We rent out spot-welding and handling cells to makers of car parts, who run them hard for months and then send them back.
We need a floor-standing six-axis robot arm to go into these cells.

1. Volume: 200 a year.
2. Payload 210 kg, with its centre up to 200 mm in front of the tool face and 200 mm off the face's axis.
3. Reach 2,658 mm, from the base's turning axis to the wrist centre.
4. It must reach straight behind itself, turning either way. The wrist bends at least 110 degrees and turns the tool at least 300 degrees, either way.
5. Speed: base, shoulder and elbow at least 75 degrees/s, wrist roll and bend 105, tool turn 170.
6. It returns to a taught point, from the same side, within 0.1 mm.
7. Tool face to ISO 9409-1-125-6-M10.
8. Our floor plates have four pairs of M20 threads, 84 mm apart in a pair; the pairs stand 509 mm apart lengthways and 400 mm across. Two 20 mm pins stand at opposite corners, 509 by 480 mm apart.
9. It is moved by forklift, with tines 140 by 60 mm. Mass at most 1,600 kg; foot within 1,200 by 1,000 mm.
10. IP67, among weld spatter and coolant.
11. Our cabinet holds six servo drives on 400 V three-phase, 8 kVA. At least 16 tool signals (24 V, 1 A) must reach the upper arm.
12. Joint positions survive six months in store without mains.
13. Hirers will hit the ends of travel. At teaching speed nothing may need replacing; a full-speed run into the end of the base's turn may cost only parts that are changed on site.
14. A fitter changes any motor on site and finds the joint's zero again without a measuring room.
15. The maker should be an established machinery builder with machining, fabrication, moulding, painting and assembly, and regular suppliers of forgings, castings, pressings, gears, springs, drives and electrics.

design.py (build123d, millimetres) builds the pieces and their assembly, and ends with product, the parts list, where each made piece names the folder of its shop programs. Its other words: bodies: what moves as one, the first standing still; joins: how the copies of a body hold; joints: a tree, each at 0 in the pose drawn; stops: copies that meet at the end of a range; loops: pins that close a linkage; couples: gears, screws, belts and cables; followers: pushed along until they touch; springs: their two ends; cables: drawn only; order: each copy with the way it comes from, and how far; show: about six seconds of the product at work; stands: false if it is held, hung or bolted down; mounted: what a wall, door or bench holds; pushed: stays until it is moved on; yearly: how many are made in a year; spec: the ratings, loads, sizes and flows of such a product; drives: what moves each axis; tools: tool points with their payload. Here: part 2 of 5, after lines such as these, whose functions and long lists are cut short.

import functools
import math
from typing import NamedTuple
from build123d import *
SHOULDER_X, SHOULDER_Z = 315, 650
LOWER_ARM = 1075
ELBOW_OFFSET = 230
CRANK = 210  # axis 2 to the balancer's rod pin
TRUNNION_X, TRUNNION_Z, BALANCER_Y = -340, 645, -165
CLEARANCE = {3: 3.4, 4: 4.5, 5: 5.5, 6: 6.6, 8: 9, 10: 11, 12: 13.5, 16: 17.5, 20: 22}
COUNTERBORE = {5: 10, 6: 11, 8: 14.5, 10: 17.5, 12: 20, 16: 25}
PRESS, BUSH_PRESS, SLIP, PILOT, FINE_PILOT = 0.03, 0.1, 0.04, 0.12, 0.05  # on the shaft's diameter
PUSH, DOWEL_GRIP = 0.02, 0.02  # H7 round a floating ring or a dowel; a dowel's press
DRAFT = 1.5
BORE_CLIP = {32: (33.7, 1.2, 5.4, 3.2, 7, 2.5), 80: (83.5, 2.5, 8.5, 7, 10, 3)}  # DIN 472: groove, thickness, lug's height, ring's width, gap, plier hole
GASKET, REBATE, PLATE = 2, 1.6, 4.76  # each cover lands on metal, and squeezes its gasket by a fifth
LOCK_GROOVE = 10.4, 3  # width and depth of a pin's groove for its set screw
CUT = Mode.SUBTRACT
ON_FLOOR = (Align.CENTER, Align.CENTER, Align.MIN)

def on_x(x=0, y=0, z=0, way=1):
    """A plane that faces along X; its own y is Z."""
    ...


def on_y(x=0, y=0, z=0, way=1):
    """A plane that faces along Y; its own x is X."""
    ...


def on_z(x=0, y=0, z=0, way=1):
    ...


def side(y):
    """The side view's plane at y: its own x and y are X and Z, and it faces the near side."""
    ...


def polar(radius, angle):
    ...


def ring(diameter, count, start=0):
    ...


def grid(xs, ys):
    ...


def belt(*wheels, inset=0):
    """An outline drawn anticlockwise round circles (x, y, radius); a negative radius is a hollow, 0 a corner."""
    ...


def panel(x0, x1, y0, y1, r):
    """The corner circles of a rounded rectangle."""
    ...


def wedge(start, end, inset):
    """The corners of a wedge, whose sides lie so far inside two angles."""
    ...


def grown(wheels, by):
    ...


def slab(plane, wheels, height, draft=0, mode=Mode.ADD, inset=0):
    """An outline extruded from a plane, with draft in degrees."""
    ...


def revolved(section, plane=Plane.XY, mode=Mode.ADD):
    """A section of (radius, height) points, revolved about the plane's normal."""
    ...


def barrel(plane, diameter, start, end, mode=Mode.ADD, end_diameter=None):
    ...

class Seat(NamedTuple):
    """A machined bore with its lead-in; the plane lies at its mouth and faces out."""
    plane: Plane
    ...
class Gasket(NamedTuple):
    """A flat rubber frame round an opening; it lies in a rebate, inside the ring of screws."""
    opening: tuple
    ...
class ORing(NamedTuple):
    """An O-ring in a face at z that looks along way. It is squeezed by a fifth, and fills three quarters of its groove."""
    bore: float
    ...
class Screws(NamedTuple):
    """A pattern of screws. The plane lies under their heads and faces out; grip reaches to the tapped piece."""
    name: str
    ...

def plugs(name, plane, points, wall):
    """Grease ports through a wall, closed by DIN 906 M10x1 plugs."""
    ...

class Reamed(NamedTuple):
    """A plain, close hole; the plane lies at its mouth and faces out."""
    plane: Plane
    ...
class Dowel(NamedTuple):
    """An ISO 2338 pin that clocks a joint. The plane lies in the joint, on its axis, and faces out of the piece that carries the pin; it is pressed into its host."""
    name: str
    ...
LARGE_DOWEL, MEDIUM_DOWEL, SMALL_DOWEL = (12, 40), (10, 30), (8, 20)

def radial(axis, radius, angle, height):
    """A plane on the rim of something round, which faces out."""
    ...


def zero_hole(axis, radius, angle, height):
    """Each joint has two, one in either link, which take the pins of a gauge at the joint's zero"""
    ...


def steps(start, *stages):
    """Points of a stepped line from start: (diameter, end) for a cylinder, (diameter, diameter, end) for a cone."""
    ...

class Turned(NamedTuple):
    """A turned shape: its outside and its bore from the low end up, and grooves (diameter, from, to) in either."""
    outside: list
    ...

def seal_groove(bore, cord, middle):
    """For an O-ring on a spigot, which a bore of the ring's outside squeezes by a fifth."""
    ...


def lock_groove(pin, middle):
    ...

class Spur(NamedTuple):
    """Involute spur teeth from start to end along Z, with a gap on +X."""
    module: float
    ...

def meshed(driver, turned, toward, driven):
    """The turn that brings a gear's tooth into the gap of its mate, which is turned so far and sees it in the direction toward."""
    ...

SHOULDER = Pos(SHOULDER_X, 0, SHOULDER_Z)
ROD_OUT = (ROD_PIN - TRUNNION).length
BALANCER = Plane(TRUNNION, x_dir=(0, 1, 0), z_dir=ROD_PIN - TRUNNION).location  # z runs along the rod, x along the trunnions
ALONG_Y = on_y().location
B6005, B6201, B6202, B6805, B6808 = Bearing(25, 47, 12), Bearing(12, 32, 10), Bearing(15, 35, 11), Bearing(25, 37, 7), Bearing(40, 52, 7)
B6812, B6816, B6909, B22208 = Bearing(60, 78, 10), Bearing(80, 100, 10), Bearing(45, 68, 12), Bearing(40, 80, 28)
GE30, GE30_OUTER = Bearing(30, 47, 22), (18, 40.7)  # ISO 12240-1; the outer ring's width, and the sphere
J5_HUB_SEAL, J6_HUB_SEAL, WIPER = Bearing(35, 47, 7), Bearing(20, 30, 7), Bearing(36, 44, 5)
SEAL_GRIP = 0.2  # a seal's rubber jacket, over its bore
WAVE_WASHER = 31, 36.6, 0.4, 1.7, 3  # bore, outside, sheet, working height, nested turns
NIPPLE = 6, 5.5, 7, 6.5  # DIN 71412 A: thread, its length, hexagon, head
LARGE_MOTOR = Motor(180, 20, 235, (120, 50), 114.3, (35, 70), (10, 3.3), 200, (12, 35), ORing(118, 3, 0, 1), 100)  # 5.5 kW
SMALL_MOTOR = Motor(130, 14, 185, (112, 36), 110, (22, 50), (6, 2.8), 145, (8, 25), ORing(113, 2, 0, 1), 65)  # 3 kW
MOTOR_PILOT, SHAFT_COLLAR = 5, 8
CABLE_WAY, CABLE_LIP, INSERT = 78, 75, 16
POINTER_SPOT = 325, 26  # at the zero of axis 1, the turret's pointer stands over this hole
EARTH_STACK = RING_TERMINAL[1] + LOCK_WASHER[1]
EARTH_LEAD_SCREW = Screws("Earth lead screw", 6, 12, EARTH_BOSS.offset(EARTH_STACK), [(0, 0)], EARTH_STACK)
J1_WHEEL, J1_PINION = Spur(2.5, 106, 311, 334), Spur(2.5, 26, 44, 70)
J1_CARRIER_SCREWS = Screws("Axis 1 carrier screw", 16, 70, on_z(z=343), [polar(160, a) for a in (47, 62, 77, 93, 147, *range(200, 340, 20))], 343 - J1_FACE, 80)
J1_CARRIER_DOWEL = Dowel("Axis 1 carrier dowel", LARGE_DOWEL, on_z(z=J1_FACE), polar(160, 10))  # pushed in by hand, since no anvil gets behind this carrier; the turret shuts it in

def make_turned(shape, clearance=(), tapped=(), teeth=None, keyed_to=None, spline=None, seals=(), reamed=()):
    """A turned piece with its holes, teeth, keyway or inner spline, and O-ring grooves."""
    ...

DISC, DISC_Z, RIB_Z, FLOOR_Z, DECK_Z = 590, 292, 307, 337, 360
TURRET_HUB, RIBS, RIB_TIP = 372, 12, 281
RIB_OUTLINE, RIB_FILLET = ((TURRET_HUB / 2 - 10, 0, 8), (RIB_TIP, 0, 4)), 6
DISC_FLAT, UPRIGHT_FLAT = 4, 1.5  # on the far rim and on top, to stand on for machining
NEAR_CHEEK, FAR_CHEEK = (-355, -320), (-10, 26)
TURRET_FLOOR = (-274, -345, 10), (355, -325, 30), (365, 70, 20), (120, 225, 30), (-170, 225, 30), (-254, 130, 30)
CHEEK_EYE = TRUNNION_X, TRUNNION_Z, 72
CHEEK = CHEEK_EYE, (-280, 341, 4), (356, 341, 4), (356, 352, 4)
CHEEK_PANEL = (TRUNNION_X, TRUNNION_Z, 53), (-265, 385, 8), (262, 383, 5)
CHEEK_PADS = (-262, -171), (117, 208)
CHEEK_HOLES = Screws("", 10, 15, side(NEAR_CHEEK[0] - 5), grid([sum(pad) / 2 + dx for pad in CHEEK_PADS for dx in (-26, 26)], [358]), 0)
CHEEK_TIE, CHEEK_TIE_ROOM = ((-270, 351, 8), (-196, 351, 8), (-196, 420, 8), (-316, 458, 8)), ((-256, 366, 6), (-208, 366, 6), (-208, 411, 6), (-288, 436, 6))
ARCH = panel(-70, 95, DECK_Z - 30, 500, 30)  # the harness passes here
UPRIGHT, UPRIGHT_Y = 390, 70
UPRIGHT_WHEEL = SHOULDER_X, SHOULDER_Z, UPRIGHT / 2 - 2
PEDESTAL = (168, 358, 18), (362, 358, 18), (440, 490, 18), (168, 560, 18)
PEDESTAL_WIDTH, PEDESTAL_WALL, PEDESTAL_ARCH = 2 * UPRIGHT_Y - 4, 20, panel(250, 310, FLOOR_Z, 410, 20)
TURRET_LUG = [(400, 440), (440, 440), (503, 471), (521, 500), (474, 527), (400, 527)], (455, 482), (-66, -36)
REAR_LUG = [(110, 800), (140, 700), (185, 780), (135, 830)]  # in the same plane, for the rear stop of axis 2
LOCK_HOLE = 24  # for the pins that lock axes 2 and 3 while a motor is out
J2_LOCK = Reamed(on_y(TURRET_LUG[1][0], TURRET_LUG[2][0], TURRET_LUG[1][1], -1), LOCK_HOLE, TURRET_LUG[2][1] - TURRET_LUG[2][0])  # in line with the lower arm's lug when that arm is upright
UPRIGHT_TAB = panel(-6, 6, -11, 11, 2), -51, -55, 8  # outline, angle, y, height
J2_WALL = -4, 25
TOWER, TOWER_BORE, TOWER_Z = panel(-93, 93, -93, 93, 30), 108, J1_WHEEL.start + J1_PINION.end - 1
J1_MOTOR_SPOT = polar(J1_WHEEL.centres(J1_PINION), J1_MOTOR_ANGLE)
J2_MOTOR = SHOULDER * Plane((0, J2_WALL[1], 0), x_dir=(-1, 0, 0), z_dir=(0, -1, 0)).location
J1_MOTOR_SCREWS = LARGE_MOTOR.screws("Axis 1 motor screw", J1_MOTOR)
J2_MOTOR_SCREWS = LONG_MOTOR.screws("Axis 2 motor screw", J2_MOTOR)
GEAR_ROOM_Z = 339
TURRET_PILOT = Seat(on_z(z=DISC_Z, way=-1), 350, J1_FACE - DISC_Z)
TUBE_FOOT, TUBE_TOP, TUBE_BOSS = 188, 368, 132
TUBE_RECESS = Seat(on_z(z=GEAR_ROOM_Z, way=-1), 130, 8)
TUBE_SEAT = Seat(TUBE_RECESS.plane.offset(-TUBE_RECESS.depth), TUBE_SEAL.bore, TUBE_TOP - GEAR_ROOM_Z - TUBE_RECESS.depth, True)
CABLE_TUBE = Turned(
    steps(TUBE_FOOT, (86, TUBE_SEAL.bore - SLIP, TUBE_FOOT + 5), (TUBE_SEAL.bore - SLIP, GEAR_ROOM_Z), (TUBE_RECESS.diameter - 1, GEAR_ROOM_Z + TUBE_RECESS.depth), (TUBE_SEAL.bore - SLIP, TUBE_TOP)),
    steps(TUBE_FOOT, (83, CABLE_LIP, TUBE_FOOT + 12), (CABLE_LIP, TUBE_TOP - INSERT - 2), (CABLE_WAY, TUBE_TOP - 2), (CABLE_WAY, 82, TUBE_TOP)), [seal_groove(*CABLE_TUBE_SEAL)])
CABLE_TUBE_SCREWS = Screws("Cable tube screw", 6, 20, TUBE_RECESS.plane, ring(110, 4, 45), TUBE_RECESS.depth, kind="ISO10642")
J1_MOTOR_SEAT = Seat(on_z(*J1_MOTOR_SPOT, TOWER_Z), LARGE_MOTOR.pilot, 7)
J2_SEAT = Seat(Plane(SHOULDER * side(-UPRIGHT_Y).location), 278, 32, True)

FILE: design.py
J2_MOTOR_SEAT = Seat(on_y(SHOULDER_X, J2_WALL[1], SHOULDER_Z), LARGE_MOTOR.pilot, J2_WALL[1] - J2_WALL[0], True)
J2_MOTOR_PAD = 270
TRUNNION_PIN, PIN_HEAD, TRUNNION_CAP = 64, (90, 9), 2.5  # seat; cap's diameter and recess; cap's thickness
CHEEK_FACES = NEAR_CHEEK[0] + 5, 2 * BALANCER_Y - NEAR_CHEEK[0] - 5
TRUNNION_PLANES = [on_y(TRUNNION_X, y, TRUNNION_Z, way) for y, way in zip(CHEEK_FACES, (-1, 1))]
TRUNNION_SEATS = [Seat(plane, PIN_HEAD[0] + 3, PIN_HEAD[1]) for plane in TRUNNION_PLANES]
TRUNNION_BORES = [Seat(plane.offset(-PIN_HEAD[1]), TRUNNION_PIN, 21, True) for plane in TRUNNION_PLANES]
TRUNNION_SCREWS = [Screws(f"{name} trunnion screw", 5, 16, plane.offset(-TRUNNION_CAP), ring(78, 6), PIN_HEAD[1] - TRUNNION_CAP, kind="ISO10642")
                   for name, plane in zip(("Near", "Far"), TRUNNION_PLANES)]  # under the caps
STOP_BLOCK = panel(234, 282, -85, 85, 6), 256
PEG_X, PEG_Z, PEG_POST = 303, (218, 244), panel(250, 318, -26, 26, 8)  # the peg stands out of its boss between those heights
PEG_BOSS = (256, -30, 6), (PEG_X, 0, 36), (*POINTER_SPOT, 8), (256, 30, 6)
PEG_SEAT = Seat(on_z(PEG_X, 0, PEG_Z[1], -1), 44, 44)  # the socket takes the blow; the screw only keeps the peg in
PEG_LENGTH = PEG_Z[1] - PEG_Z[0] + PEG_SEAT.depth
PEG = Turned(steps(0, (PEG_SEAT.diameter - SLIP, PEG_LENGTH)), steps(0, (COUNTERBORE[12], 14), (CLEARANCE[12], PEG_LENGTH)))
PEG_AT = Pos(PEG_X, 0, PEG_Z[0])
PEG_SCREW = Screws("Stop peg screw", 12, 80, on_z(PEG_X, 0, PEG_Z[0] + 14, -1), [(0, 0)], PEG_LENGTH - 14)
POINTER = Dowel("Zero pointer", (6, 50), on_z(z=PEG_Z[1], way=-1), (POINTER_SPOT[0], -POINTER_SPOT[1]), "Turret")
FLOOR_PAD = panel(-240, -120, -335, -285, 6), 322
J2_ZERO = zero_hole(on_y(SHOULDER_X, 0, SHOULDER_Z), UPRIGHT / 2, 0, -55)
TURRET_BOND = Plane((SHOULDER_X - 115, J2_WALL[1], SHOULDER_Z), x_dir=(0, 0, 1), z_dir=(0, 1, 0))  # for the lower arm's earth lead
TURRET_BOND_SCREW = EARTH_LEAD_SCREW._replace(name="Turret earth screw", plane=TURRET_BOND.offset(EARTH_STACK))
J1_PLUGS = plugs("Axis 1 grease plug", on_z(z=DECK_Z), [(-65, -95), (65, -95)], DECK_Z - GEAR_ROOM_Z)
J2_PLUGS = plugs("Axis 2 grease plug", on_y(SHOULDER_X, J2_WALL[1], SHOULDER_Z), [(0, -122), (0, 122)], J2_WALL[1] - J2_WALL[0])

HOLDER, HOLDER_COLLAR, HOLDER_LIP = (84, 44, 73, 54), 10, 50  # length, width, height, bore; a collar on each side; the lip keeps a rubber insert from being pulled out
HOLDER_X, HOLDER_Y, HOLDER_PAD = 130, 90, panel(-46, 46, -26, 26, 8)
TURRET_HOLDER, DECK_HOLDER = on_y(HOLDER_X, HOLDER_Y, SHOULDER_Z).location, Pos(135, 180, 420)


def holder_screws(name, place, length=30, through=0):
    return Screws(name, 6, length, Plane(place).offset(20), [(-35, 0), (35, 0)], 20, HOLDER[2] - 20, through=through)


TURRET_HOLDER_SCREWS, DECK_HOLDER_SCREWS = holder_screws("Turret holder screw", TURRET_HOLDER), holder_screws("Deck holder screw", DECK_HOLDER)


def big_reducer(carrier, face, nose, flange, seat, rear, motor_y):
    """Case, carrier and input gear of a cycloidal reducer on axis 2 or 3."""
    (flange_d, flange_from, flange_to), mouth, tip = flange, motor_y - SHAFT_COLLAR, motor_y - LARGE_MOTOR.shaft[1]
    case = Turned(steps(face + 8, (nose, flange_from), (flange_d, flange_to), (seat - PILOT, rear)), steps(face + 8, (carrier + 1, face + 35), (carrier - 23, rear - 25), (carrier + 1, rear)))
    body = Turned(steps(face, (carrier - PILOT, face + 34.7), (carrier - 24, rear - 24.7), (carrier - PILOT, rear + 2)), steps(face, (61, rear + 2)))
    gear = Turned(steps(face + 5, (60, mouth)), steps(face + 5, (COUNTERBORE[8], tip - INPUT_GRIP), (CLEARANCE[8], tip - 1), (LARGE_MOTOR.shaft[0], mouth)))
    return case, body, gear


def input_screw(name, motor):
    """It draws a reducer's input gear onto the motor's keyed shaft."""
    return Screws(name, 8, 70, Plane(motor).offset(LARGE_MOTOR.shaft[1] + INPUT_GRIP), [(0, 0)], INPUT_GRIP, 45)


INPUT_GRIP = 55
J2_INPUT_SCREW = input_screw("Axis 2 input screw", J2_MOTOR)
J2_FACE, J2_FLANGE = -145, (330, -100, -UPRIGHT_Y)
J2_CASE, J2_CARRIER, J2_INPUT = big_reducer(250, J2_FACE, 284, J2_FLANGE, J2_SEAT.diameter, -10, J2_WALL[1])
J2_AT = SHOULDER * ALONG_Y
J2_CASE_SCREWS = Screws("Axis 2 case screw", 12, 45, Plane(SHOULDER * side(J2_FLANGE[1]).location), ring(307, 20), J2_FLANGE[2] - J2_FLANGE[1])
J2_CASE_SEAL, J2_CARRIER_SEAL = ORing(281, 3, J2_FLANGE[2], 1), ORing(80, 3, J2_FACE, -1)
J2_CASE_DOWEL = Dowel("Axis 2 case dowel", MEDIUM_DOWEL, on_y(SHOULDER_X, J2_FLANGE[2], SHOULDER_Z), ring(307, 40)[1], "Axis 2 reducer case")


def rib_tip():
    """The end of a rib under the near cheek, blended into the disc and the deck."""
    nose, height = RIB_OUTLINE[1][2] + 1, FLOOR_Z - RIB_Z
    with BuildPart() as tip:
        Cylinder(nose + RIB_FILLET - 1, height, align=ON_FLOOR)
        with BuildSketch(Plane.XZ):
            with Locations((nose + 2 * RIB_FILLET, height / 2)):
                RectangleRounded(4 * RIB_FILLET, height + 1, RIB_FILLET)
        revolve(axis=Axis.Z, mode=CUT)
    return tip.part


def turret_casting(stock=0):
    """Moulded in a pack of printed sand cores, which needs no draft."""
    shoulder, tip = on_y(SHOULDER_X, 0, SHOULDER_Z), rib_tip()
    with BuildPart() as casting:
        revolved([(0, DISC_Z), (DISC / 2 - 3, DISC_Z), (DISC / 2, DISC_Z + 3), (DISC / 2, RIB_Z - 3), (DISC / 2 - 3, RIB_Z), (TURRET_HUB / 2, RIB_Z), (TURRET_HUB / 2, FLOOR_Z), (0, FLOOR_Z)])
        for k in range(RIBS):
            slab(on_z(z=RIB_Z).rotated((0, 0, 360 * k / RIBS)), RIB_OUTLINE, FLOOR_Z - RIB_Z)
        with Locations(*[(x, y, RIB_Z) for x, y in ring(2 * RIB_TIP, RIBS) if y < -1]):
            add(tip)
        barrel(on_z(*J1_MOTOR_SPOT), 112, RIB_Z, FLOOR_Z)
        slab(on_z(z=FLOOR_Z), TURRET_FLOOR, DECK_Z - FLOOR_Z)
        slab(on_z(z=STOP_BLOCK[1]), STOP_BLOCK[0], DISC_Z - STOP_BLOCK[1])
        slab(on_z(z=PEG_Z[1] - stock), PEG_BOSS, DISC_Z - PEG_Z[1] + stock)
        slab(on_z(z=DISC_Z), PEG_POST, FLOOR_Z - DISC_Z)
        slab(on_z(z=FLOOR_PAD[1]), FLOOR_PAD[0], FLOOR_Z - FLOOR_PAD[1])
        barrel(Plane.XY, TUBE_BOSS, DECK_Z, TUBE_TOP)
        slab(on_y(y=DISC / 2 - DISC_FLAT), panel(-60, 60, -RIB_Z - 5, 5 - DISC_Z, 2), 5, mode=CUT)
        # near cheek: a frame round a sunk panel, with two pads
        slab(side(NEAR_CHEEK[1]), CHEEK, NEAR_CHEEK[1] - NEAR_CHEEK[0] - 3)
        slab(side(NEAR_CHEEK[0] + 3), CHEEK, 3, 40)
        slab(side(NEAR_CHEEK[0]), CHEEK_PANEL, -5, 35, CUT)
        for start, end in CHEEK_PADS:
            slab(side(NEAR_CHEEK[0] + 8), panel(start, end, FLOOR_Z - 3, 383, 5), 13)
        # far cheek, running into the shoulder upright
        with BuildSketch(side(FAR_CHEEK[0])):
            add(belt(CHEEK_EYE, (-280, 345, 4), (250, 345, 4), UPRIGHT_WHEEL))
            add(belt(*ARCH), mode=CUT)
        extrude(amount=FAR_CHEEK[0] - FAR_CHEEK[1])
        slab(side(FAR_CHEEK[1]), ((-215, 670, 40), (-190, 560, 40), (70, 560, 40), (70, 715, 40)), 14, 20, CUT)
        slab(side(FAR_CHEEK[0]), CHEEK_TIE, FAR_CHEEK[0] - NEAR_CHEEK[1])
        slab(side(FAR_CHEEK[1]), CHEEK_TIE_ROOM, FAR_CHEEK[1] - NEAR_CHEEK[1], mode=CUT)
        slab(side(UPRIGHT_Y), PEDESTAL, PEDESTAL_WIDTH)
        slab(side(UPRIGHT_Y - PEDESTAL_WALL), PEDESTAL, PEDESTAL_WIDTH - 2 * PEDESTAL_WALL, inset=16, mode=CUT)
        slab(side(UPRIGHT_Y), PEDESTAL_ARCH, PEDESTAL_WALL, mode=CUT)
        slab(on_z(z=FLOOR_Z), panel(150, 380, -60, UPRIGHT_Y, 5), DECK_Z - FLOOR_Z)
        outline, _, (lug_from, lug_to) = TURRET_LUG
        with BuildSketch(side(lug_to)):
            Polygon(*outline, align=None)
            Polygon(*REAR_LUG, align=None)
        extrude(amount=lug_to - lug_from)
        r = UPRIGHT / 2
        revolved([(0, -UPRIGHT_Y - stock), (r, -UPRIGHT_Y - stock), (r, UPRIGHT_Y - 6), (r - 6, UPRIGHT_Y), (0, UPRIGHT_Y)], shoulder)
        slab(on_z(SHOULDER_X, 0, SHOULDER_Z + r - UPRIGHT_FLAT), panel(-40, 40, -80, 80, 2), 5, mode=CUT)
        outline, angle, y, height = UPRIGHT_TAB
        slab(radial(shoulder, r - 1, angle, y), outline, height + 1)
        barrel(shoulder, UPRIGHT - 34, J2_SEAT.depth - UPRIGHT_Y, J2_WALL[0], CUT)
        barrel(shoulder, UPRIGHT - 44, J2_WALL[1] - 1, UPRIGHT_Y, CUT, UPRIGHT - 34)
        barrel(shoulder, J2_MOTOR_PAD, J2_WALL[1] - 1, J2_WALL[1] + stock)
        # axis 1 gear room and motor tower
        slab(on_z(*J1_MOTOR_SPOT, DECK_Z), TOWER, TOWER_Z - DECK_Z + stock)
        barrel(Plane.XY, J1_WHEEL.tip + 12, DISC_Z, GEAR_ROOM_Z, CUT)
        revolved([(0, RIB_Z - 1), (41, RIB_Z - 1), (41, FLOOR_Z), (TOWER_BORE / 2, DECK_Z), (TOWER_BORE / 2, TOWER_Z + stock), (0, TOWER_Z + stock)], on_z(*J1_MOTOR_SPOT), CUT)
        for seat in (TURRET_PILOT, TUBE_RECESS, TUBE_SEAT, J2_SEAT, J2_MOTOR_SEAT, PEG_SEAT, *TRUNNION_SEATS):
            seat.cut(stock)
        for plane in TRUNNION_PLANES:
            barrel(plane, TRUNNION_PIN - 2 * stock, -36, 0, CUT)
        barrel(TRUNNION_PLANES[1], 106, 0, 10, CUT)
        slab(Plane(TURRET_HOLDER).offset(stock), HOLDER_PAD, J2_WALL[1] - HOLDER_Y - stock - 5)
        slab(Plane(DECK_HOLDER).offset(stock), HOLDER_PAD, DECK_Z - DECK_HOLDER.position.Z - stock)
    return casting.part


def make_turret():
    with BuildPart() as turret:
        add(turret_casting())
        for seat in (J1_MOTOR_SEAT, *TRUNNION_BORES, J1_CARRIER_DOWEL.slot, J2_CASE_DOWEL.slot, POINTER.pressed, J2_ZERO, J2_LOCK):
            seat.cut()
        J1_CARRIER_SCREWS.clearance_holes()
        for screws in (J1_MOTOR_SCREWS, J2_CASE_SCREWS, J2_MOTOR_SCREWS, *TRUNNION_SCREWS, CABLE_TUBE_SCREWS, PEG_SCREW, TURRET_BOND_SCREW, CHEEK_HOLES, J1_PLUGS, J2_PLUGS, TURRET_HOLDER_SCREWS, DECK_HOLDER_SCREWS):
            screws.tapped_holes()
    return turret.part


def make_cable_tube():
    return make_turned(CABLE_TUBE, [CABLE_TUBE_SCREWS])


def make_stop_peg():
    return make_turned(PEG)


# ---------------------------------------------------------------- lower arm
ARM_OUTER, ARM_PARTING, ARM_WALL = -265, -200, 14
SHOULDER_INNER, ELBOW_INNER = -75, -125
ARM_FACE = (0, 0, 176), (5146, 650, -5000), (0, LOWER_ARM, 150), (-1150, 575, -1090)
ARM_OUTLINE = (0, 0, 184), (-2810, 330, 3000), (0, LOWER_ARM, 158), (-1150, 575, -1082)
ARM_INNER = (-20, 180), (-90, 905)  # the beam's inner face: y at two heights
SHOULDER_RELIEF, ELBOW_RELIEF, MOTOR_RELIEF = 268, 238, 385  # radii
SHOULDER_FLOOR, ELBOW_FLOOR = -185, -205
POCKETS = (  # hub, radius, floor, cover's radius, the tail's floor, and its outline with the blends into the hub
    (0, 157, SHOULDER_FLOOR, 138, -168, ((0, 0, 151), (158, 112, -40), (45, 203, 76), (-88, 172, -40))),
    (LOWER_ARM, 127, ELBOW_FLOOR, 116, -201, ((0, LOWER_ARM, 121), (-122, 910, -76), (33, 897, 57), (178, 963, -82))),
)
ARM_PADS = ((-10, 130), 330), ((-45, 130), 808)
ARM_HOLES = Screws("", 6, 8, side(ARM_OUTER - 2), grid((22, 53), [z for _, z in ARM_PADS]), 0, through=ARM_WALL + 2)
ARM_LUGS = (  # eye, the root's corners, from and to
    ((140, -168, 26), ((166, -52), (60, -165)), (-100, SHOULDER_INNER)),
    ((152, LOWER_ARM + 112, 28), ((85, LOWER_ARM + 122), (145, LOWER_ARM + 35)), (-150, ELBOW_INNER)),
)
LUG_FACE = panel(162, 170, -154, -68, 2)  # a raised face on the shoulder's lug
# Axis 2 ends on the turret's two lugs. They meet a buffer of polyurethane, 95 Shore A, at either end of a boss on the arm's inner face, and then an iron heel beside it
J2_RANGE, J2_STOPS = (-60, 76), (-61, 80)
J2_STOP_FACES = (REAR_LUG[3], REAR_LUG[2], -1), (*TURRET_LUG[0][3:5], 1)  # tip, root, and the way that the arm leans to meet it
SHOULDER_PAD, PAD_FROM_TIP, PAD_SQUEEZE = (30, 20, 34), 31, (5, 8)  # length, thickness, height; its middle from the lug's tip; until the rear and the front heel meet
SHOULDER_BOSS_BORE, HEEL, HEEL_ROOT = 414, (16, 26), (51, 22)  # the heel's sides, and where it runs into the beam, from the buffer's middle
# Axis 3 ends on two buffers of the elbow housing
J3_RANGE, J3_OVERRUN, PAD_ANGLES = (-78, 165), 1.5, (24, 79)
ELBOW_PAD, PAD_RADIUS = (44, 20, 24), 190  # length, thickness, height

STOP_BOSS_RADII, STOP_BOSS_Y = (169, 211), -101
STOP_BOSS_ANGLES = PAD_ANGLES[1] + J3_RANGE[1] + J3_OVERRUN, 360 + PAD_ANGLES[0] + J3_RANGE[0] - J3_OVERRUN
ROD_BOSS, ROD_BOSS_Y, ROD_LOCK_Y, EYE_SLOT = 140, -275, -235, (BALANCER_Y - 24, BALANCER_Y + 24)
ROD_WEB = (-CRANK, 0, ROD_BOSS / 2 - 6), (-95, -95, 45), (-135, 125, 15), (-226, 115, -50)  # it blends the boss into the hub and the beam
ROD_PIN_SEAT = Seat(on_y(-CRANK, ROD_BOSS_Y, 0, -1), 50, EYE_SLOT[0] - ROD_BOSS_Y, True)
ROD_PIN_BORE = Seat(on_y(-CRANK, SHOULDER_INNER), B22208.bore, SHOULDER_INNER - EYE_SLOT[1], True)
ROD_PIN_LOCK = Screws("Rod pin set screw", 10, 25, on_z(-CRANK, ROD_LOCK_Y, 50 - LOCK_GROOVE[1]), [(0, 0)], -23, kind="ISO4026", through=50)
WINDOWS = Seat(on_y(65, -19, 340), 66, 42, True), Seat(on_y(55, -55, 610), 66, 34, True)  # for the harness
WINDOW_BOSS, BOND_BOSS = 88, 22  # across their faces
HARNESS_BUSH = Turned(steps(-20, (WINDOWS[0].diameter + BUSH_PRESS, 0), (80, 6)), steps(-20, (60, HOLDER[3], -INSERT), (HOLDER[3], 0), (HOLDER_LIP, 2), (HOLDER_LIP, 58, 6)))
J2_PILOT = Seat(on_y(y=J2_FACE + 6), 250, 6)
J3_FACE = -165
J3_PILOT = Seat(on_y(0, J3_FACE + 6, LOWER_ARM), 215, 6)
J2_CARRIER_SCREWS = Screws("Axis 2 carrier screw", 16, 55, side(SHOULDER_FLOOR + 10), ring(200, 15), J2_FACE - SHOULDER_FLOOR - 10, 10)
J3_CARRIER_SCREWS = Screws("Axis 3 carrier screw", 16, 55, on_y(0, ELBOW_FLOOR + 10, LOWER_ARM, -1), ring(160, 15), J3_FACE - ELBOW_FLOOR - 10, 10)
J2_CARRIER_DOWEL = Dowel("Axis 2 carrier dowel", LARGE_DOWEL, on_y(y=J2_FACE, way=-1), (56, 0), "Axis 2 reducer carrier")
J3_CARRIER_DOWEL = Dowel("Axis 3 carrier dowel", LARGE_DOWEL, on_y(0, J3_FACE, LOWER_ARM, -1), (56, 0), "Axis 3 reducer carrier")
ARM_REAMED = (  # the shoulder's dowel is driven in from outside, once the arm hangs on its pilot
    J2_CARRIER_DOWEL.slipped._replace(depth=J2_FACE - SHOULDER_FLOOR), J3_CARRIER_DOWEL.slipped, zero_hole(on_y(), 183, 0, -130), zero_hole(on_y(z=LOWER_ARM), 157, 180, -145),
    *[Reamed(on_y(x, end, z), LOCK_HOLE, end - start) for (x, z, _), _, (start, end) in ARM_LUGS])
HUB_HOLES = [Screws("", 6, 6, radial(side(0), ARM_OUTLINE[0][2] + 0.5, angle, -ARM_PARTING - 5), [(0, 0)], 0) for angle in (-46, -67)]
ARM_BOND = Plane((5, -32, 405), x_dir=(0, 0, 1), z_dir=(0, 1, 0))  # a boss for the arm's earth lead
ARM_BOND_SCREW = EARTH_LEAD_SCREW._replace(name="Arm earth screw", plane=ARM_BOND.offset(EARTH_STACK))
COVER_RISE, COVER_SEAT, COVER_BOSS, PLUG = 35, 20, (36, 14), (50, 30)
COVER_GAP = 0.3  # under the rim, so that a cover seats on its boss alone
COVER_PLANES = [on_y(0, floor, hub, -1) for hub, _, floor, *_ in POCKETS]
COVER_SCREWS = [Screws(name, 8, 20, plane.offset(COVER_SEAT), [(0, 0)], COVER_SEAT - COVER_BOSS[1]) for name, plane in zip(("Shoulder cover screw", "Elbow cover screw"), COVER_PLANES)]
PLUG_SEAL = 26, 2, COVER_RISE - 3.3  # the O-ring that holds a plug in: bore, cord, height
HUB_PLUG = Turned(steps(COVER_RISE - 6.5, (PLUG[1] - 0.2, COVER_RISE), (PLUG[0], COVER_RISE + 4), (PLUG[0], PLUG[0] - 4, COVER_RISE + 6)), grooves=[seal_groove(*PLUG_SEAL)])
COVER_PORT = Reamed(Plane(Rot(0, 0, 38) * Pos(110, 0, 18.8) * Rot(0, 21, 0)), 12, 16)  # square to the shoulder cover's dome
CONDUIT_BLOCK, CONDUIT = (78, 36, 98), (62, 52, 63)  # width, length, height; outside, bore, height of the axis
CONDUIT_ENDS, RIB, ELBOW_CONDUIT = (-50, 66), 4, (33, 960)
CONDUIT_PLACES = on_y(45, POCKETS[0][4], 216, -1).location * Rot(0, 0, 180), on_y(ELBOW_CONDUIT[0], ELBOW_FLOOR, ELBOW_CONDUIT[1], -1).location
CONDUIT_PAD, COVER_NOTCH = panel(-41, 41, -20, 38, 7), panel(ELBOW_CONDUIT[0] - 44, ELBOW_CONDUIT[0] + 44, -150, ELBOW_CONDUIT[1] - LOWER_ARM + 20, 8)
CONDUIT_HOLES = [(-32, 0), (32, 0)]
CONDUIT_SCREWS = [Screws(name, 6, 40, Plane(at).offset(30), CONDUIT_HOLES, 30, CONDUIT_BLOCK[2] - 30, through=wall)
                  for name, at, wall in zip(("Shoulder conduit screw", "Elbow conduit screw"), CONDUIT_PLACES, (ARM_WALL, 0))]


def pad_outline(size):
    length, thickness, _ = size
    return panel(-length / 2, length / 2, -thickness / 2, thickness / 2, 2)


def pad_fixing(name, size, spacing):
    return Screws(name, 5, 12, on_z(z=5), grid((-spacing / 2, spacing / 2), [2.5]), 5, size[2] - 5)


def shoulder_pad_place(tip, root, way, lean):
    """Where a buffer stands on the arm, so that it lies flat on its lug at that lean."""
    tip, root = (Vector(x, SHOULDER_INNER, z) for x, z in (tip, root))
    face = Plane(tip, x_dir=(root - tip) * way, z_dir=(0, 1, 0)).location
    return (SHOULDER * Rot(0, lean, 0)).inverse() * face * Pos(way * PAD_FROM_TIP, SHOULDER_PAD[1] / 2)


SHOULDER_PADS = [shoulder_pad_place(*face, lean) for face, lean in zip(J2_STOP_FACES, J2_STOPS)]
SHOULDER_PAD_OUTLINE, SHOULDER_PAD_FIXING = pad_outline(SHOULDER_PAD), pad_fixing("Shoulder pad screw", SHOULDER_PAD, 14)
SHOULDER_PAD_SEAT = on_y(y=SHOULDER_INNER + SHOULDER_PAD_FIXING.grip)
SHOULDER_PAD_SCREWS = SHOULDER_PAD_FIXING._replace(
    plane=SHOULDER_PAD_SEAT, points=[tuple(SHOULDER_PAD_SEAT.to_local_coords((at * hole).position))[:2] for at in SHOULDER_PADS for hole in SHOULDER_PAD_FIXING.places()])


def arm_body(wall=0):
    """The beam from hub to hub, or with a wall the room inside it."""
    (y0, z0), (y1, z1) = ARM_INNER
    with BuildPart() as body:
        sections = (ARM_OUTER + wall, ARM_FACE, wall), (ARM_PARTING, ARM_OUTLINE, wall), (y0, ARM_OUTLINE, wall + 4.5)
        loft([side(y) * belt(*wheels, inset=inset) for y, wheels, inset in sections], ruled=True)
        with BuildSketch(Plane.YZ):
            Polygon((y0 - wall + 0.5, z0 - 5), (0, z0 - 5), (0, z1 + 300), (y1 - wall + (y1 - y0) * 300 / (z1 - z0), z1 + 300), align=None)
        extrude(amount=400, both=True, mode=CUT)
        barrel(on_y(), 2 * (SHOULDER_RELIEF + wall), SHOULDER_INNER - wall, 0, CUT, 2 * (SHOULDER_RELIEF + wall) + 6)
        barrel(on_y(z=LOWER_ARM), 2 * (ELBOW_RELIEF + wall), ELBOW_INNER - wall, 0, CUT, 2 * (ELBOW_RELIEF + wall) + 10)
        slab(side(0), panel(-260, 55, LOWER_ARM - MOTOR_RELIEF, 1000, 50), wall - ELBOW_INNER, DRAFT * 2, CUT, -wall - 6)
    return body.part


def arm_room():
    inside = arm_body(ARM_WALL)
    with BuildPart() as room:
        add(inside)
        for hub, radius, _, _, floor, tail in POCKETS:
            barrel(on_y(z=hub), 2 * radius + 62, -300, 0, CUT)
            slab(side(floor + ARM_WALL), tail, 120, mode=CUT, inset=-ARM_WALL + 2)
        # the cable way opens into the shoulder's pocket
        slab(on_z(z=230), panel(-5, 95, ARM_OUTER + ARM_WALL + 1, POCKETS[0][4] - 2, 25), 75)
        for window in WINDOWS:
            barrel(window.plane, window.diameter - 6, -80, 5)
    return room.part


def eye_slot():
    """It clears the eye and its rod from the rear limit to the forward one."""
    with BuildPart() as slot:
        barrel(on_y(-CRANK), EYE[0] + 7, *EYE_SLOT)
        slab(side(EYE_SLOT[1]), ((-300, -150, 5), (-175, -150, 5), (-178, -40, 16), (-177, 60, 5), (-195, 150, 5), (-300, 150, 5)), EYE_SLOT[1] - EYE_SLOT[0])
    return slot.part


def arm_shape(stock=0):
    """The lower arm's outside."""
    body = arm_body()
    with BuildPart() as shape:
        add(body)
        slab(side(ARM_PARTING), ROD_WEB, ARM_PARTING - ARM_OUTER - 3, 3)
        slab(side(ARM_PARTING), ROD_WEB, ARM_PARTING - SHOULDER_INNER, DRAFT)
        for (start, end), z in ARM_PADS:
            slab(side(ARM_OUTER + 1), ((start + 20, z, 21), (end - 20, z, 21)), 3, 20)
        for window in WINDOWS:
            barrel(window.plane, 94, 18 - window.depth, stock, end_diameter=WINDOW_BOSS)
        barrel(ARM_BOND, 26, -16, stock, end_diameter=BOND_BOSS)
        for hub, radius, floor, cover, tail_floor, tail in POCKETS:
            revolved([(0, ARM_OUTER), (radius, ARM_OUTER), (radius - 3, floor - 14), (radius - 9, floor + 3), (0, floor + 3)], on_y(z=hub), CUT)
            slab(side(ARM_OUTER), tail, ARM_OUTER - tail_floor, 3, CUT)
            revolved([(0, tail_floor), (radius - 2, tail_floor), (radius - 2, floor + 3), (cover, floor + 2), (cover - 1, floor - stock), (0, floor - stock)], on_y(z=hub))
            barrel(on_y(0, floor, hub, -1), COVER_BOSS[0] + 2 * stock, 0, COVER_BOSS[1] + stock)
        slab(Plane(CONDUIT_PLACES[1]).offset(stock), CONDUIT_PAD, -stock - 6)
        revolved([(0, ARM_PARTING + 12), (ROD_BOSS / 2, ARM_PARTING + 12), (ROD_BOSS / 2 + 1, ARM_PARTING), (ROD_BOSS / 2 - 2, ROD_BOSS_Y + 5), (ROD_BOSS / 2 - 7, ROD_BOSS_Y), (0, ROD_BOSS_Y)], on_y(-CRANK))
        barrel(ROD_PIN_SEAT.plane, ROD_BOSS - 14, -1, stock)
        # the hubs cup the reducers
        revolved([(0, J2_FACE + 6), (147, J2_FACE + 6), (149, -118), (169, -118), (171, SHOULDER_INNER), (0, SHOULDER_INNER)], on_y(), CUT)
        barrel(on_y(z=LOWER_ARM), 260, J3_FACE + 6, ELBOW_INNER, CUT, 264)
        for seat in (J2_PILOT, J3_PILOT):
            seat.cut(stock)
    return shape.part


def arm_lugs():
    with BuildPart() as lugs:
        for eye, root, (start, end) in ARM_LUGS:
            with BuildSketch(side(end)):
                add(belt(eye, *[(x, z, 0) for x, z in root]))
                with Locations((0, 0)):
                    Circle(174, mode=CUT)
            extrude(amount=end - start)
        start, end = ARM_LUGS[0][2]
        slab(side(end), LUG_FACE, end - start)
        with BuildSketch(on_y(0, STOP_BOSS_Y, LOWER_ARM, -1)) as boss:
            Circle(STOP_BOSS_RADII[1])
            Circle(STOP_BOSS_RADII[0], mode=CUT)
            add(belt(*wedge(*STOP_BOSS_ANGLES, ELBOW_PAD[1] / 2)), mode=Mode.INTERSECT)
            fillet(boss.vertices(), 2)
        extrude(amount=STOP_BOSS_Y - ELBOW_INNER)
    return lugs.part


def shoulder_boss():
    """It backs both buffers of axis 2."""
    back, ends = SHOULDER_PAD[1] / 2, []
    for pad, (*_, way), squeeze in zip(SHOULDER_PADS, J2_STOP_FACES, PAD_SQUEEZE):
        corners = (-SHOULDER_PAD[0], back), (HEEL[0], back), *grid(HEEL, [squeeze - back]), HEEL_ROOT
        ends.append([tuple((pad * Pos(-way * x, y)).position)[::2] for x, y in corners])
    rear, front = ends
    with BuildPart() as boss:
        with BuildSketch(side(SHOULDER_INNER + SHOULDER_PAD[2])):
            Polygon(*front, *reversed(rear), align=None)
            Circle(SHOULDER_BOSS_BORE / 2, mode=CUT)
        extrude(amount=SHOULDER_PAD[2])
    return boss.part


def arm_casting(stock=0):
    shape, lugs, boss, room, slot = arm_shape(stock), arm_lugs(), shoulder_boss(), arm_room(), eye_slot()
    with BuildPart() as casting:
        add(shape)
        add(lugs)
        add(boss)
        add(room, mode=CUT)
        add(slot, mode=CUT)
        for seat in (ROD_PIN_SEAT, ROD_PIN_BORE):
            barrel(seat.plane, seat.diameter - 2 * stock, -seat.depth - 1, stock, CUT)
    return casting.part


def make_lower_arm():
    with BuildPart() as arm:
        add(arm_casting())
        for seat in (ROD_PIN_SEAT, *WINDOWS, *ARM_REAMED):
            seat.cut()
        J2_CARRIER_SCREWS.clearance_holes()
        J3_CARRIER_SCREWS.clearance_holes()
        for screws in (*COVER_SCREWS, *CONDUIT_SCREWS, ARM_HOLES, *HUB_HOLES, ARM_BOND_SCREW, ROD_PIN_LOCK, SHOULDER_PAD_SCREWS):
            screws.tapped_holes()
    return arm.part


def make_shoulder_pad():
    with BuildPart() as pad:
        slab(Plane.XY, SHOULDER_PAD_OUTLINE, SHOULDER_PAD[2])
        SHOULDER_PAD_FIXING.clearance_holes()
    return pad.part


def cover_shape(radius):
    """A hub cover's section; the dome is an arc through its three outer points."""
    rim, crown = (radius - 1, 7), (PLUG[0] / 2, COVER_RISE)
    dome = [rim, (0.62 * radius, 0.76 * COVER_RISE), crown]
    return Turned([(radius - 1, COVER_GAP), *dome], steps(COVER_GAP, (2 * radius - 16, 2 * radius - 46, 9), (2 * radius - 46, radius, COVER_BOSS[1]), (CLEARANCE[8], COVER_SEAT), (PLUG[1], COVER_RISE))), dome


def make_hub_cover(radius, notch=None):
    shape, dome = cover_shape(radius)
    section = shape.section
    first = section.index(dome[0])
    with BuildPart() as cover:
        with BuildSketch(Plane.XZ):
            with BuildLine():
                ThreePointArc(*dome)
                Polyline(*section[first + 2:], *section[:first + 1])
            make_face()
        revolve(axis=Axis.Z)
        if notch:
            slab(Plane.XY, notch, COVER_RISE, mode=CUT)
        else:
            barrel(COVER_PORT.plane, COVER_PORT.diameter, -COVER_PORT.depth, 1, CUT)
    return cover.part


def make_blanking_plug():
    with BuildPart() as plug:
        revolved([(0, -8), *steps(-8, (11, COVER_PORT.diameter + 0.4, -6), (COVER_PORT.diameter + 0.4, 0), (20, 1), (20, 17, 2)), (0, 2)])
    return plug.part


def make_harness_bush():
    return make_turned(HARNESS_BUSH)


def make_hub_plug():
    return make_turned(HUB_PLUG)


def make_conduit_fitting():
    (width, length, height), (outside, bore, axis), (start, end) = CONDUIT_BLOCK, CONDUIT, CONDUIT_ENDS
    with BuildPart() as fitting:
        slab(side(length / 2), panel(-width / 2, width / 2, 0, height, 3), length)
        ribs = [(outside - 2 * (k % 2), start + RIB * (k + 1)) for k in range((end - start) // RIB)]
        revolved([(0, start), *steps(start, *ribs), (0, end)], on_y(z=axis))
        barrel(on_y(z=axis), bore, start, end, CUT)
        CONDUIT_SCREWS[1].seen_from(CONDUIT_PLACES[1]).clearance_holes()
    return fitting.part


# ---------------------------------------------------------------- balancer: z runs from the trunnions toward the rod pin
BALANCER_TUBE, BALANCER_WALL = 286, 12
BALANCER_REAR, BALANCER_FLANGE, BALANCER_FRONT, BALANCER_END = -225, 268, 305, 338
OCTAGON = [(x, y, 12) for a in range(0, 360, 90) for x, y in (tuple(Vector(133, dy).rotate(Axis.Z, a))[:2] for dy in (-92, 92))]
BOSS_FACE, TRUNNION_BOSS, PORT_BOSS = 153, 90, 120
# The trunnions turn in spherical plain bearings, which follow the cheeks as these give, and need no grease
BOSS_SEATS, BOSS_SHOULDER = [Seat(on_x(way * BOSS_FACE, way=way), GE30.hub, GE30_OUTER[0] + 1) for way in (-1, 1)], 42
BOSS_BEARINGS = [seat.plane.offset(GE30_OUTER[0] / 2 - seat.depth).location for seat in BOSS_SEATS]
BALANCER_MOUTH = Seat(on_z(z=BALANCER_FRONT), 268, 10)
BALANCER_PORT = Seat(on_z(z=BALANCER_REAR, way=-1), 70, 18, True)
# The springs give 85 N/mm: 19 kN with the arm upright, and 35.5 kN at its forward limit, 43 short of solid. Their pull follows the load's moment on axis 2.
# Neither can buckle, being under 4.6 mean diameters long (EN 13906-1 allows 5.2). Each is centred at both ends, 6 clear of the other and of the housing.
# With the coils' curvature they see 400 to 780 MPa, which asks for hot-coiled, shot-peened bar with ground ends
SPRINGS = (27, 250, 8.5, 730), (20, 184, 12, 750)  # wire, outside, active coils, free length
SPRING_BAR = "chrome-silicon 61SiCr7 to EN 10089, 1650 MPa"
SPRING_RINGS = [(outside + 3, outside - 2 * wire - 2) for wire, outside, *_ in SPRINGS]  # their seats: outside, inside
END_PILOT_Z, SPRING_SEAT, SPRING_HUB = 300, 326, 120
END_PLATE = Turned(steps(END_PILOT_Z - 8, (SPRING_HUB, END_PILOT_Z), (BALANCER_MOUTH.diameter - PILOT, BALANCER_FRONT), (350, BALANCER_END)), steps(END_PILOT_Z - 8, (54, BALANCER_END)))
END_PLATE_SCREWS = Screws("End plate screw", 12, 40, on_z(z=BALANCER_END - 13), [polar(156, a + da) for a in range(45, 360, 90) for da in (-8, 8)], BALANCER_END - BALANCER_FRONT - 13, 13, kind="pinned")  # a pin in each socket keeps out common keys, as the springs push behind the plate
END_BEVEL, END_PLATE_TOP = (17, 30), max(y + r for _, y, r in OCTAGON)  # depth and angle on the top edge, which clears the lower arm at its rear stop
BALANCER_CAP = Turned(steps(-6, (110, 0), (BALANCER_PORT.diameter - PILOT, 6)))
CAP_AT = Pos(0, 0, BALANCER_REAR)
CAP_SCREWS = Screws("Balancer cap screw", 6, 16, on_z(z=BALANCER_REAR - 6, way=-1), ring(92, 4, 45), 6, through=BALANCER_PORT.depth)
ROD_D, ROD_THREAD = 36, 24
BUSH_FLANGE, NIPPLE_HEIGHT = (80, BALANCER_END + 19), 10  # a grease gun's coupler of 15 passes 2.5 over the end plate
GUIDE_BUSH = Turned(steps(230, (54 + BUSH_PRESS, BALANCER_END), BUSH_FLANGE), steps(230, (ROD_D, BUSH_FLANGE[1] - WIPER.width), (WIPER.outside, BUSH_FLANGE[1])))
BUSH_NIPPLE = Screws("", NIPPLE[0], NIPPLE[1], radial(Plane.XY, BUSH_FLANGE[0] / 2, 45, BALANCER_END + NIPPLE_HEIGHT), [(0, 0)], 0, passage=(BUSH_FLANGE[0] - ROD_D) / 2 + 2)
EYE, EYE_SHANK, EYE_SHOULDER = (104, 42), 82, 70  # diameter, width; pin to the shank's end; bore behind the bearing
PLATE_Z = -632  # the spring plate's face, from the rod pin
PLATE_BACK, NUT_SEAT, PLATE_HUB, ROD_END, NUT = PLATE_Z - 14, PLATE_Z + 12, PLATE_Z + 36, PLATE_Z - 18, (36, 12)
ROD_PLAY = 0.2  # half of it is left once the bush is pressed in and the rod is chromed
SPRING_ROD = Turned(steps(ROD_END, (ROD_THREAD, PLATE_HUB), (ROD_D - ROD_PLAY, -EYE_SHANK), (ROD_THREAD, -EYE_SHANK + 32)), grooves=[(19.6, -EYE_SHANK, -EYE_SHANK + 5)])
SPRING_RIM = 16
SPRING_PLATE = Turned(steps(PLATE_BACK, (238, 250, PLATE_BACK + 6), (250, PLATE_Z), (SPRING_RINGS[0][1], PLATE_Z + SPRING_RIM), (SPRING_HUB, PLATE_HUB)), steps(PLATE_BACK, (60, NUT_SEAT), (ROD_THREAD + 0.2, PLATE_HUB)))
SPRING_FITTED = SPRING_SEAT - ROD_OUT - PLATE_Z
EYE_SEAT = Seat(on_x(EYE[1] / 2), B22208.hub, (EYE[1] + B22208.width) / 2)
EYE_CLIP = BORE_CLIP[B22208.outside]
EYE_CLIP_SLOT = B22208.width / 2, B22208.width / 2 + EYE_CLIP[1] + 0.15
EYE_THREAD = Screws("", ROD_THREAD, 32, on_z(z=-EYE_SHANK, way=-1), [(0, 0)], 0, through=46)
TRUNNION_STEP = BALANCER_Y - BOSS_BEARINGS[1].position.X - GE30.width / 2 - CHEEK_FACES[0] - 0.3
TRUNNION_END, TRUNNION_WELL = TRUNNION_STEP + GE30.width, 12  # the well holds the cap's stem
TRUNNION_SHAPE = Turned(steps(TRUNNION_CAP, (PIN_HEAD[0] + 2, PIN_HEAD[1]), (TRUNNION_PIN - PUSH, TRUNNION_STEP), (GE30.bore - PUSH, TRUNNION_END)),
                        [*steps(TRUNNION_CAP, (PLUG[1], TRUNNION_WELL)), (0, TRUNNION_WELL), (0, TRUNNION_END)])
TRUNNION_PLACES = [plane.location * Rot(180, 0, 0) for plane in TRUNNION_PLANES]
NIPPLE_AT = BALANCER * BUSH_NIPPLE.plane.location
CAP_SEAL_Z = TRUNNION_CAP + 3.3
TRUNNION_CAP_SHAPE = Turned(steps(0, (PIN_HEAD[0], TRUNNION_CAP), (PLUG[1] - 0.2, TRUNNION_CAP + 6.5)), grooves=[seal_groove(*PLUG_SEAL[:2], CAP_SEAL_Z)])
# The pin is pushed through the eye's bearing by hand, so no force goes through the rollers; its shoulder and a spacer shut the inner ring in
EYE_SPACER_LENGTH = EYE_SLOT[1] - BALANCER_Y - B22208.width / 2 - 0.5  # short of the arm's cast cheek
EYE_SPACER = Turned(steps(0, (ROD_PIN_SEAT.diameter, EYE_SPACER_LENGTH)), steps(0, (B22208.bore + 0.1, EYE_SPACER_LENGTH)))
ROD_PIN_SHAPE = Turned(
    steps(-22, (PIN_HEAD[0] - 6, PIN_HEAD[0], -19), (PIN_HEAD[0], 0), (ROD_PIN_SEAT.diameter - SLIP, BALANCER_Y - B22208.width / 2 - ROD_BOSS_Y),
          (B22208.bore - PUSH, BALANCER_Y + B22208.width / 2 - ROD_BOSS_Y), (B22208.bore - SLIP, 195)),
    grooves=[lock_groove(ROD_PIN_SEAT.diameter, ROD_LOCK_Y - ROD_BOSS_Y)])


def balancer_casting(stock=0):
    r, inner = BALANCER_TUBE / 2, BALANCER_TUBE / 2 - BALANCER_WALL
    with BuildPart() as casting:
        with BuildSketch(Plane.XZ) as section:
            Polygon((0, BALANCER_REAR - stock), (PORT_BOSS / 2, BALANCER_REAR - stock), (PORT_BOSS / 2, BALANCER_REAR + 1), (r, BALANCER_REAR + 4), (r, BALANCER_FLANGE), (0, BALANCER_FLANGE), align=None)
            fillet(section.vertices().filter_by_position(Axis.X, r - 1, r + 1).sort_by(Axis.Y)[0], 22)
        revolve(axis=Axis.Z)
        slab(on_z(z=BALANCER_FLANGE), OCTAGON, BALANCER_FRONT - BALANCER_FLANGE + stock)
        slab(on_z(z=BALANCER_FLANGE), OCTAGON, -16, 30)
        for way in (-1, 1):
            barrel(on_x(way=way), 104, 100, BOSS_FACE + stock, end_diameter=TRUNNION_BOSS)
        revolved([(0, BALANCER_REAR + 18), (inner - 12, BALANCER_REAR + 18), (inner, BALANCER_REAR + 30), (inner, BALANCER_FRONT + stock), (0, BALANCER_FRONT + stock)], mode=CUT)
        for seat in (BALANCER_MOUTH, BALANCER_PORT):
            barrel(seat.plane, seat.diameter - 2 * stock, -seat.depth, stock, CUT)
        for seat in BOSS_SEATS:
            barrel(seat.plane, BOSS_SHOULDER, inner - BOSS_FACE - 6, stock, CUT)
    return casting.part


def make_balancer_housing():
    with BuildPart() as housing:
        add(balancer_casting())
        for seat in (*BOSS_SEATS, BALANCER_MOUTH, BALANCER_PORT):
            seat.cut()
        END_PLATE_SCREWS.tapped_holes()
        CAP_SCREWS.tapped_holes()
    return housing.part


def spring_seat(outside, inside, start, end):
    revolved([*steps(start, (outside, end)), *reversed(steps(start, (inside, end)))], mode=CUT)


def make_end_plate():
    with BuildPart() as plate:
        END_PLATE.turn()
        slab(on_z(z=END_PILOT_Z - 10), OCTAGON, 60, mode=Mode.INTERSECT)
        depth, angle = END_BEVEL
        with BuildSketch(on_x(0, END_PLATE_TOP, BALANCER_END)):
            Polygon((0, 0), (-depth * math.tan(math.radians(angle)), 0), (0, -depth), align=None)
        extrude(amount=END_PLATE_TOP, both=True, mode=CUT)
        for diameters in SPRING_RINGS:
            spring_seat(*diameters, END_PILOT_Z, SPRING_SEAT)
        END_PLATE_SCREWS.clearance_holes()
    return plate.part


def make_balancer_cap():
    return make_turned(BALANCER_CAP, [CAP_SCREWS.seen_from(CAP_AT)])


def make_guide_bush():
    return make_turned(GUIDE_BUSH, tapped=[BUSH_NIPPLE])


def make_rod_wiper():
    with BuildPart() as wiper:
        outer, lip = (WIPER.outside + SEAL_GRIP) / 2, WIPER.bore / 2 - 0.3
        revolved([(lip + 1.5, 0), (outer, 0), (outer, WIPER.width), (lip + 2, WIPER.width), (lip + 0.8, WIPER.width + 2), (lip, WIPER.width + 2)])
    return wiper.part


def make_spring_rod():
    return make_turned(SPRING_ROD)


def make_spring_plate():
    with BuildPart() as plate:
        SPRING_PLATE.turn()
        spring_seat(*SPRING_RINGS[1], PLATE_Z, PLATE_Z + SPRING_RIM)
    return plate.part


EYE_OUTLINE = (0, 0, EYE[0] / 2), (-17, 3 - EYE_SHANK, 3), (17, 3 - EYE_SHANK, 3)


def make_rod_eye():
    with BuildPart() as eye:
        slab(on_x(-EYE[1] / 2), EYE_OUTLINE, EYE[1])
        EYE_SEAT.cut()
        barrel(on_x(), EYE_SHOULDER, -EYE[1], 0, CUT)
        barrel(on_x(), EYE_CLIP[0], *EYE_CLIP_SLOT, CUT)
        EYE_THREAD.tapped_holes()
    return eye.part


def make_spring(wire, outside):
    with BuildPart() as spring:
        revolved([(outside / 2 - wire, 0), (outside / 2, 0), (outside / 2, SPRING_FITTED), (outside / 2 - wire, SPRING_FITTED)])
    return spring.part


def make_thin_nut():
    with BuildPart() as nut:
        with BuildSketch():
            RegularPolygon(NUT[0] / 2, 6, major_radius=False)
            Circle(ROD_THREAD / 2, mode=CUT)
        extrude(amount=NUT[1])
    return nut.part


def make_trunnion_pin():
    return make_turned(TRUNNION_SHAPE, [TRUNNION_SCREWS[0].seen_from(TRUNNION_PLACES[0])])


def make_trunnion_cap():
    return make_turned(TRUNNION_CAP_SHAPE)


def make_rod_pin():
    return make_turned(ROD_PIN_SHAPE)


def make_eye_spacer():
    return make_turned(EYE_SPACER)


# ---------------------------------------------------------------- elbow housing: origin on axis 3, x along the forearm
ELBOW_RING, ELBOW_NEAR, ELBOW_FAR, J3_WALL = 330, -120, 185, (-43, -14)
MOTOR_X, GEAR_X, FRONT_X, FOREARM_X = 140, (162, 244), 268, 306
ELBOW_TOP, ELBOW_BOTTOM, ELBOW_BOSS = 340, -110, 228
RELIEF_Y, BOX_Y = -98, -74  # clear of the lower arm's lug and of its beam
LEDGE, LEDGE_Z, LEDGE_STEP = panel(120, 398, -184, -108, 8), (281, 302), 291
LEDGE_FACE = panel(146, 380, -182, -110, 8)
GUSSET = (20, 185, 6), (MOTOR_X + 20, 150, 6), (MOTOR_X + 20, 292, 6), (96, 298, 12)
GUSSET_WEB = (-18, 150, 6), (85, 150, 6), (85, 214, 6), (50, 214, 6), (8, 191, 6)
SOCKET_PAD = panel(-35, 118, 0, 78, 8)
USER_SOCKET = Screws("", 25, 0, on_x(FRONT_X + 11, 42, 40), [(0, 0)], 0, kind="gland", through=25)
# The socket is wired in the front box's pocket, which a gasketed cover shuts on the far side; the cable comes in by a gland
SOCKET_ROOM = (MOTOR_X + 42, ELBOW_BOTTOM + 28, 12), (FRONT_X - 54, ELBOW_BOTTOM + 60, 40), (FRONT_X - 26, 96, 12), (MOTOR_X + 42, 96, 12)
SOCKET_GASKET, SOCKET_LIP = Gasket(panel(170, 238, -62, 42, 14), 5), 14
SOCKET_COVER, SOCKET_COVER_AT = grown(SOCKET_GASKET.opening, 20), side(ELBOW_FAR + 1 + PLATE).location
SOCKET_COVER_FACE = on_y(y=SOCKET_COVER_AT.position.Y)
SOCKET_COVER_SCREWS = Screws("Socket cover screw", 5, 12, SOCKET_COVER_FACE, grid((158, 250), (-25, 45)) + grid([204], (-54, 74)), PLATE)
SOCKET_PORT = Screws("", 16, 0, SOCKET_COVER_FACE, [(204, 10)], 0, kind="gland", through=PLATE)

# The three wrist motors drive three concentric shafts through spur pairs. Wheels count z from axis 3, pinions from the motor flange.
J4_WHEEL, J5_WHEEL, J6_WHEEL = Spur(2, 84, 218, 236), Spur(2, 78, 193, 211), Spur(2, 38, 172, 190)
WHEELS = J4_WHEEL, J5_WHEEL, J6_WHEEL
PINIONS = [Spur(2, teeth, wheel.start - MOTOR_X, wheel.end - MOTOR_X) for teeth, wheel in zip((30, 30, 34), WHEELS)]
PINION_NOSES = PINIONS[0].end, PINIONS[0].end, 0
MOTOR_ANGLES = -38.7, 34.5, 125.7  # round axis 4, from the far side
MOTOR_SPOTS = [polar(wheel.centres(pinion), angle) for wheel, pinion, angle in zip(WHEELS, PINIONS, MOTOR_ANGLES)]
AXIS_4 = on_x(z=ELBOW_OFFSET).location
WRIST_MOTORS = [AXIS_4 * Pos(y, z, MOTOR_X) * Rot(0, 0, turn) for (y, z), turn in zip(MOTOR_SPOTS, (0, 0, -90))]
WRIST_ROTORS = [AXIS_4 * Pos(y, z, MOTOR_X) * Rot(0, 0, meshed(wheel, 0, angle, pinion)) for (y, z), wheel, pinion, angle in zip(MOTOR_SPOTS, WHEELS, PINIONS, MOTOR_ANGLES)]
WRIST_MOTOR_SCREWS = [SMALL_MOTOR.screws(f"Axis {k} motor screw", at) for k, at in zip((4, 5, 6), WRIST_MOTORS)]
WRIST_MOTOR_SEATS = [Seat(on_x(MOTOR_X, y, ELBOW_OFFSET + z, -1), SMALL_MOTOR.pilot, 6) for y, z in MOTOR_SPOTS]
PINION_HOLES = [pinion.tip + 4 for pinion in PINIONS]
PINION_PINS = [Reamed(on_x(GEAR_X[1], y, ELBOW_OFFSET + z, -1), B6201.bore, 18) for y, z in MOTOR_SPOTS[:2]]
PINION_COLLAR = 18, 2, GEAR_X[1] - J4_WHEEL.end - 1  # diameter, from and to; it stands clear of the cast wall, and keeps the nose bearing in its pinion
PINION_PIN = Turned(steps(-PINION_PINS[0].depth, (B6201.bore + PRESS, PINION_COLLAR[1]), PINION_COLLAR[::2], (B6201.bore - PUSH, 19), (B6201.bore - PUSH, B6201.bore - 2, 22)))  # the nose bearings slide onto its ground end, and float there
GEAR_ROOM = [(*MOTOR_SPOTS[0], 37), (*MOTOR_SPOTS[1], 37), (*MOTOR_SPOTS[2], 40), (0, 0, 90)]
CARRIER_SEAT = Seat(on_x(FOREARM_X, z=ELBOW_OFFSET), 176, FOREARM_X - GEAR_X[1], True)
J6_BOSS, J6_BOSS_X = 54, 170  # the axis 6 wheel's bearing sits in a boss, so that the motor screw's hole behind it stays blind
J6_WHEEL_SEAT = Seat(on_x(J6_BOSS_X, z=ELBOW_OFFSET), B6805.floating, B6805.width + WAVE_WASHER[3])  # its wave washer takes up the three wheels' end play, and carries them and their shafts when the forearm points up
FOREARM_SCREWS = Screws("Forearm screw", 10, 40, on_x(FOREARM_X + 20, z=ELBOW_OFFSET), ring(204, 12, 15), 20, 45)
FOREARM_DOWEL = Dowel("Forearm dowel", MEDIUM_DOWEL, CARRIER_SEAT.plane, (102, 0), "Elbow housing")

J3_MOTOR_PAD, WRIST_MOTOR_PAD = 236, panel(-60, 60, -60, 60, 6)
J3_FLANGE = 295, -108, -85
J3_RECESS = Seat(side(ELBOW_NEAR), 300, J3_FLANGE[2] - ELBOW_NEAR)
J3_SEAT = Seat(side(J3_FLANGE[2]), 246, J3_WALL[0] - J3_FLANGE[2])
J3_MOTOR_SEAT = Seat(on_y(y=J3_WALL[1]), LARGE_MOTOR.pilot, J3_WALL[1] - J3_WALL[0], True)

J3_CASE, J3_CARRIER, J3_INPUT = big_reducer(J3_PILOT.diameter, J3_FACE, 250, J3_FLANGE, J3_SEAT.diameter, -47, J3_WALL[1])
J3_CASE_SCREWS = Screws("Axis 3 case screw", 12, 45, side(J3_FLANGE[1]), ring(275, 16), J3_FLANGE[2] - J3_FLANGE[1])
J3_MOTOR = Plane((0, J3_WALL[1], 0), x_dir=(-1, 0, 0), z_dir=(0, -1, 0)).location
J3_MOTOR_SCREWS = LARGE_MOTOR.screws("Axis 3 motor screw", J3_MOTOR)
J3_CASE_SEAL, J3_CARRIER_SEAL = ORing(250, 3, J3_FLANGE[2], 1), J2_CARRIER_SEAL._replace(z=J3_FACE)
J3_INPUT_SCREW = input_screw("Axis 3 input screw", J3_MOTOR)
J3_CASE_DOWEL = Dowel("Axis 3 case dowel", MEDIUM_DOWEL, on_y(y=J3_FLANGE[2]), ring(275, 32)[1], "Axis 3 reducer case")
# The lock of axis 3: a pin goes through the lower arm's lug into this hole, with the forearm 15 degrees below square to that arm. Its iron stands between the buffers' backs
J3_LOCK_BACK = 41, 62
J3_LOCK_SPOT = polar(math.dist(ARM_LUGS[1][0][:2], (0, LOWER_ARM)), sum(J3_LOCK_BACK) / 2)
J3_LOCK = Reamed(on_y(J3_LOCK_SPOT[0], ELBOW_NEAR, J3_LOCK_SPOT[1], -1), LOCK_HOLE, 50)
ELBOW_PIN_HOLES = J3_LOCK, J3_CASE_DOWEL.slot, FOREARM_DOWEL.pressed, zero_hole(on_y(), ELBOW_RING / 2, 180, -70)
J3_PLUGS = plugs("Axis 3 grease plug", on_y(y=J3_WALL[1]), [(0, 108), (108, 0)], J3_MOTOR_SEAT.depth)
GEARBOX_PLUGS = plugs("Gearbox grease plug", on_x(FRONT_X, z=ELBOW_OFFSET), [(110, -90), (112, 72)], FRONT_X - GEAR_X[1])

# The junction box is a frame, which carries the glands, and a lid: it is wired from above, and four screws draw both onto their gaskets.
JUNCTION, JUNCTION_HEIGHT = panel(148, 288, -180, -110, 8), 57
JUNCTION_AT = Pos(0, 0, LEDGE_Z[1])
JUNCTION_LID_AT = JUNCTION_AT * Pos(0, 0, JUNCTION_HEIGHT)
JUNCTION_ROOM = panel(157, 279, -162, -128, 7)
JUNCTION_GASKET = Gasket(JUNCTION_ROOM, 5)
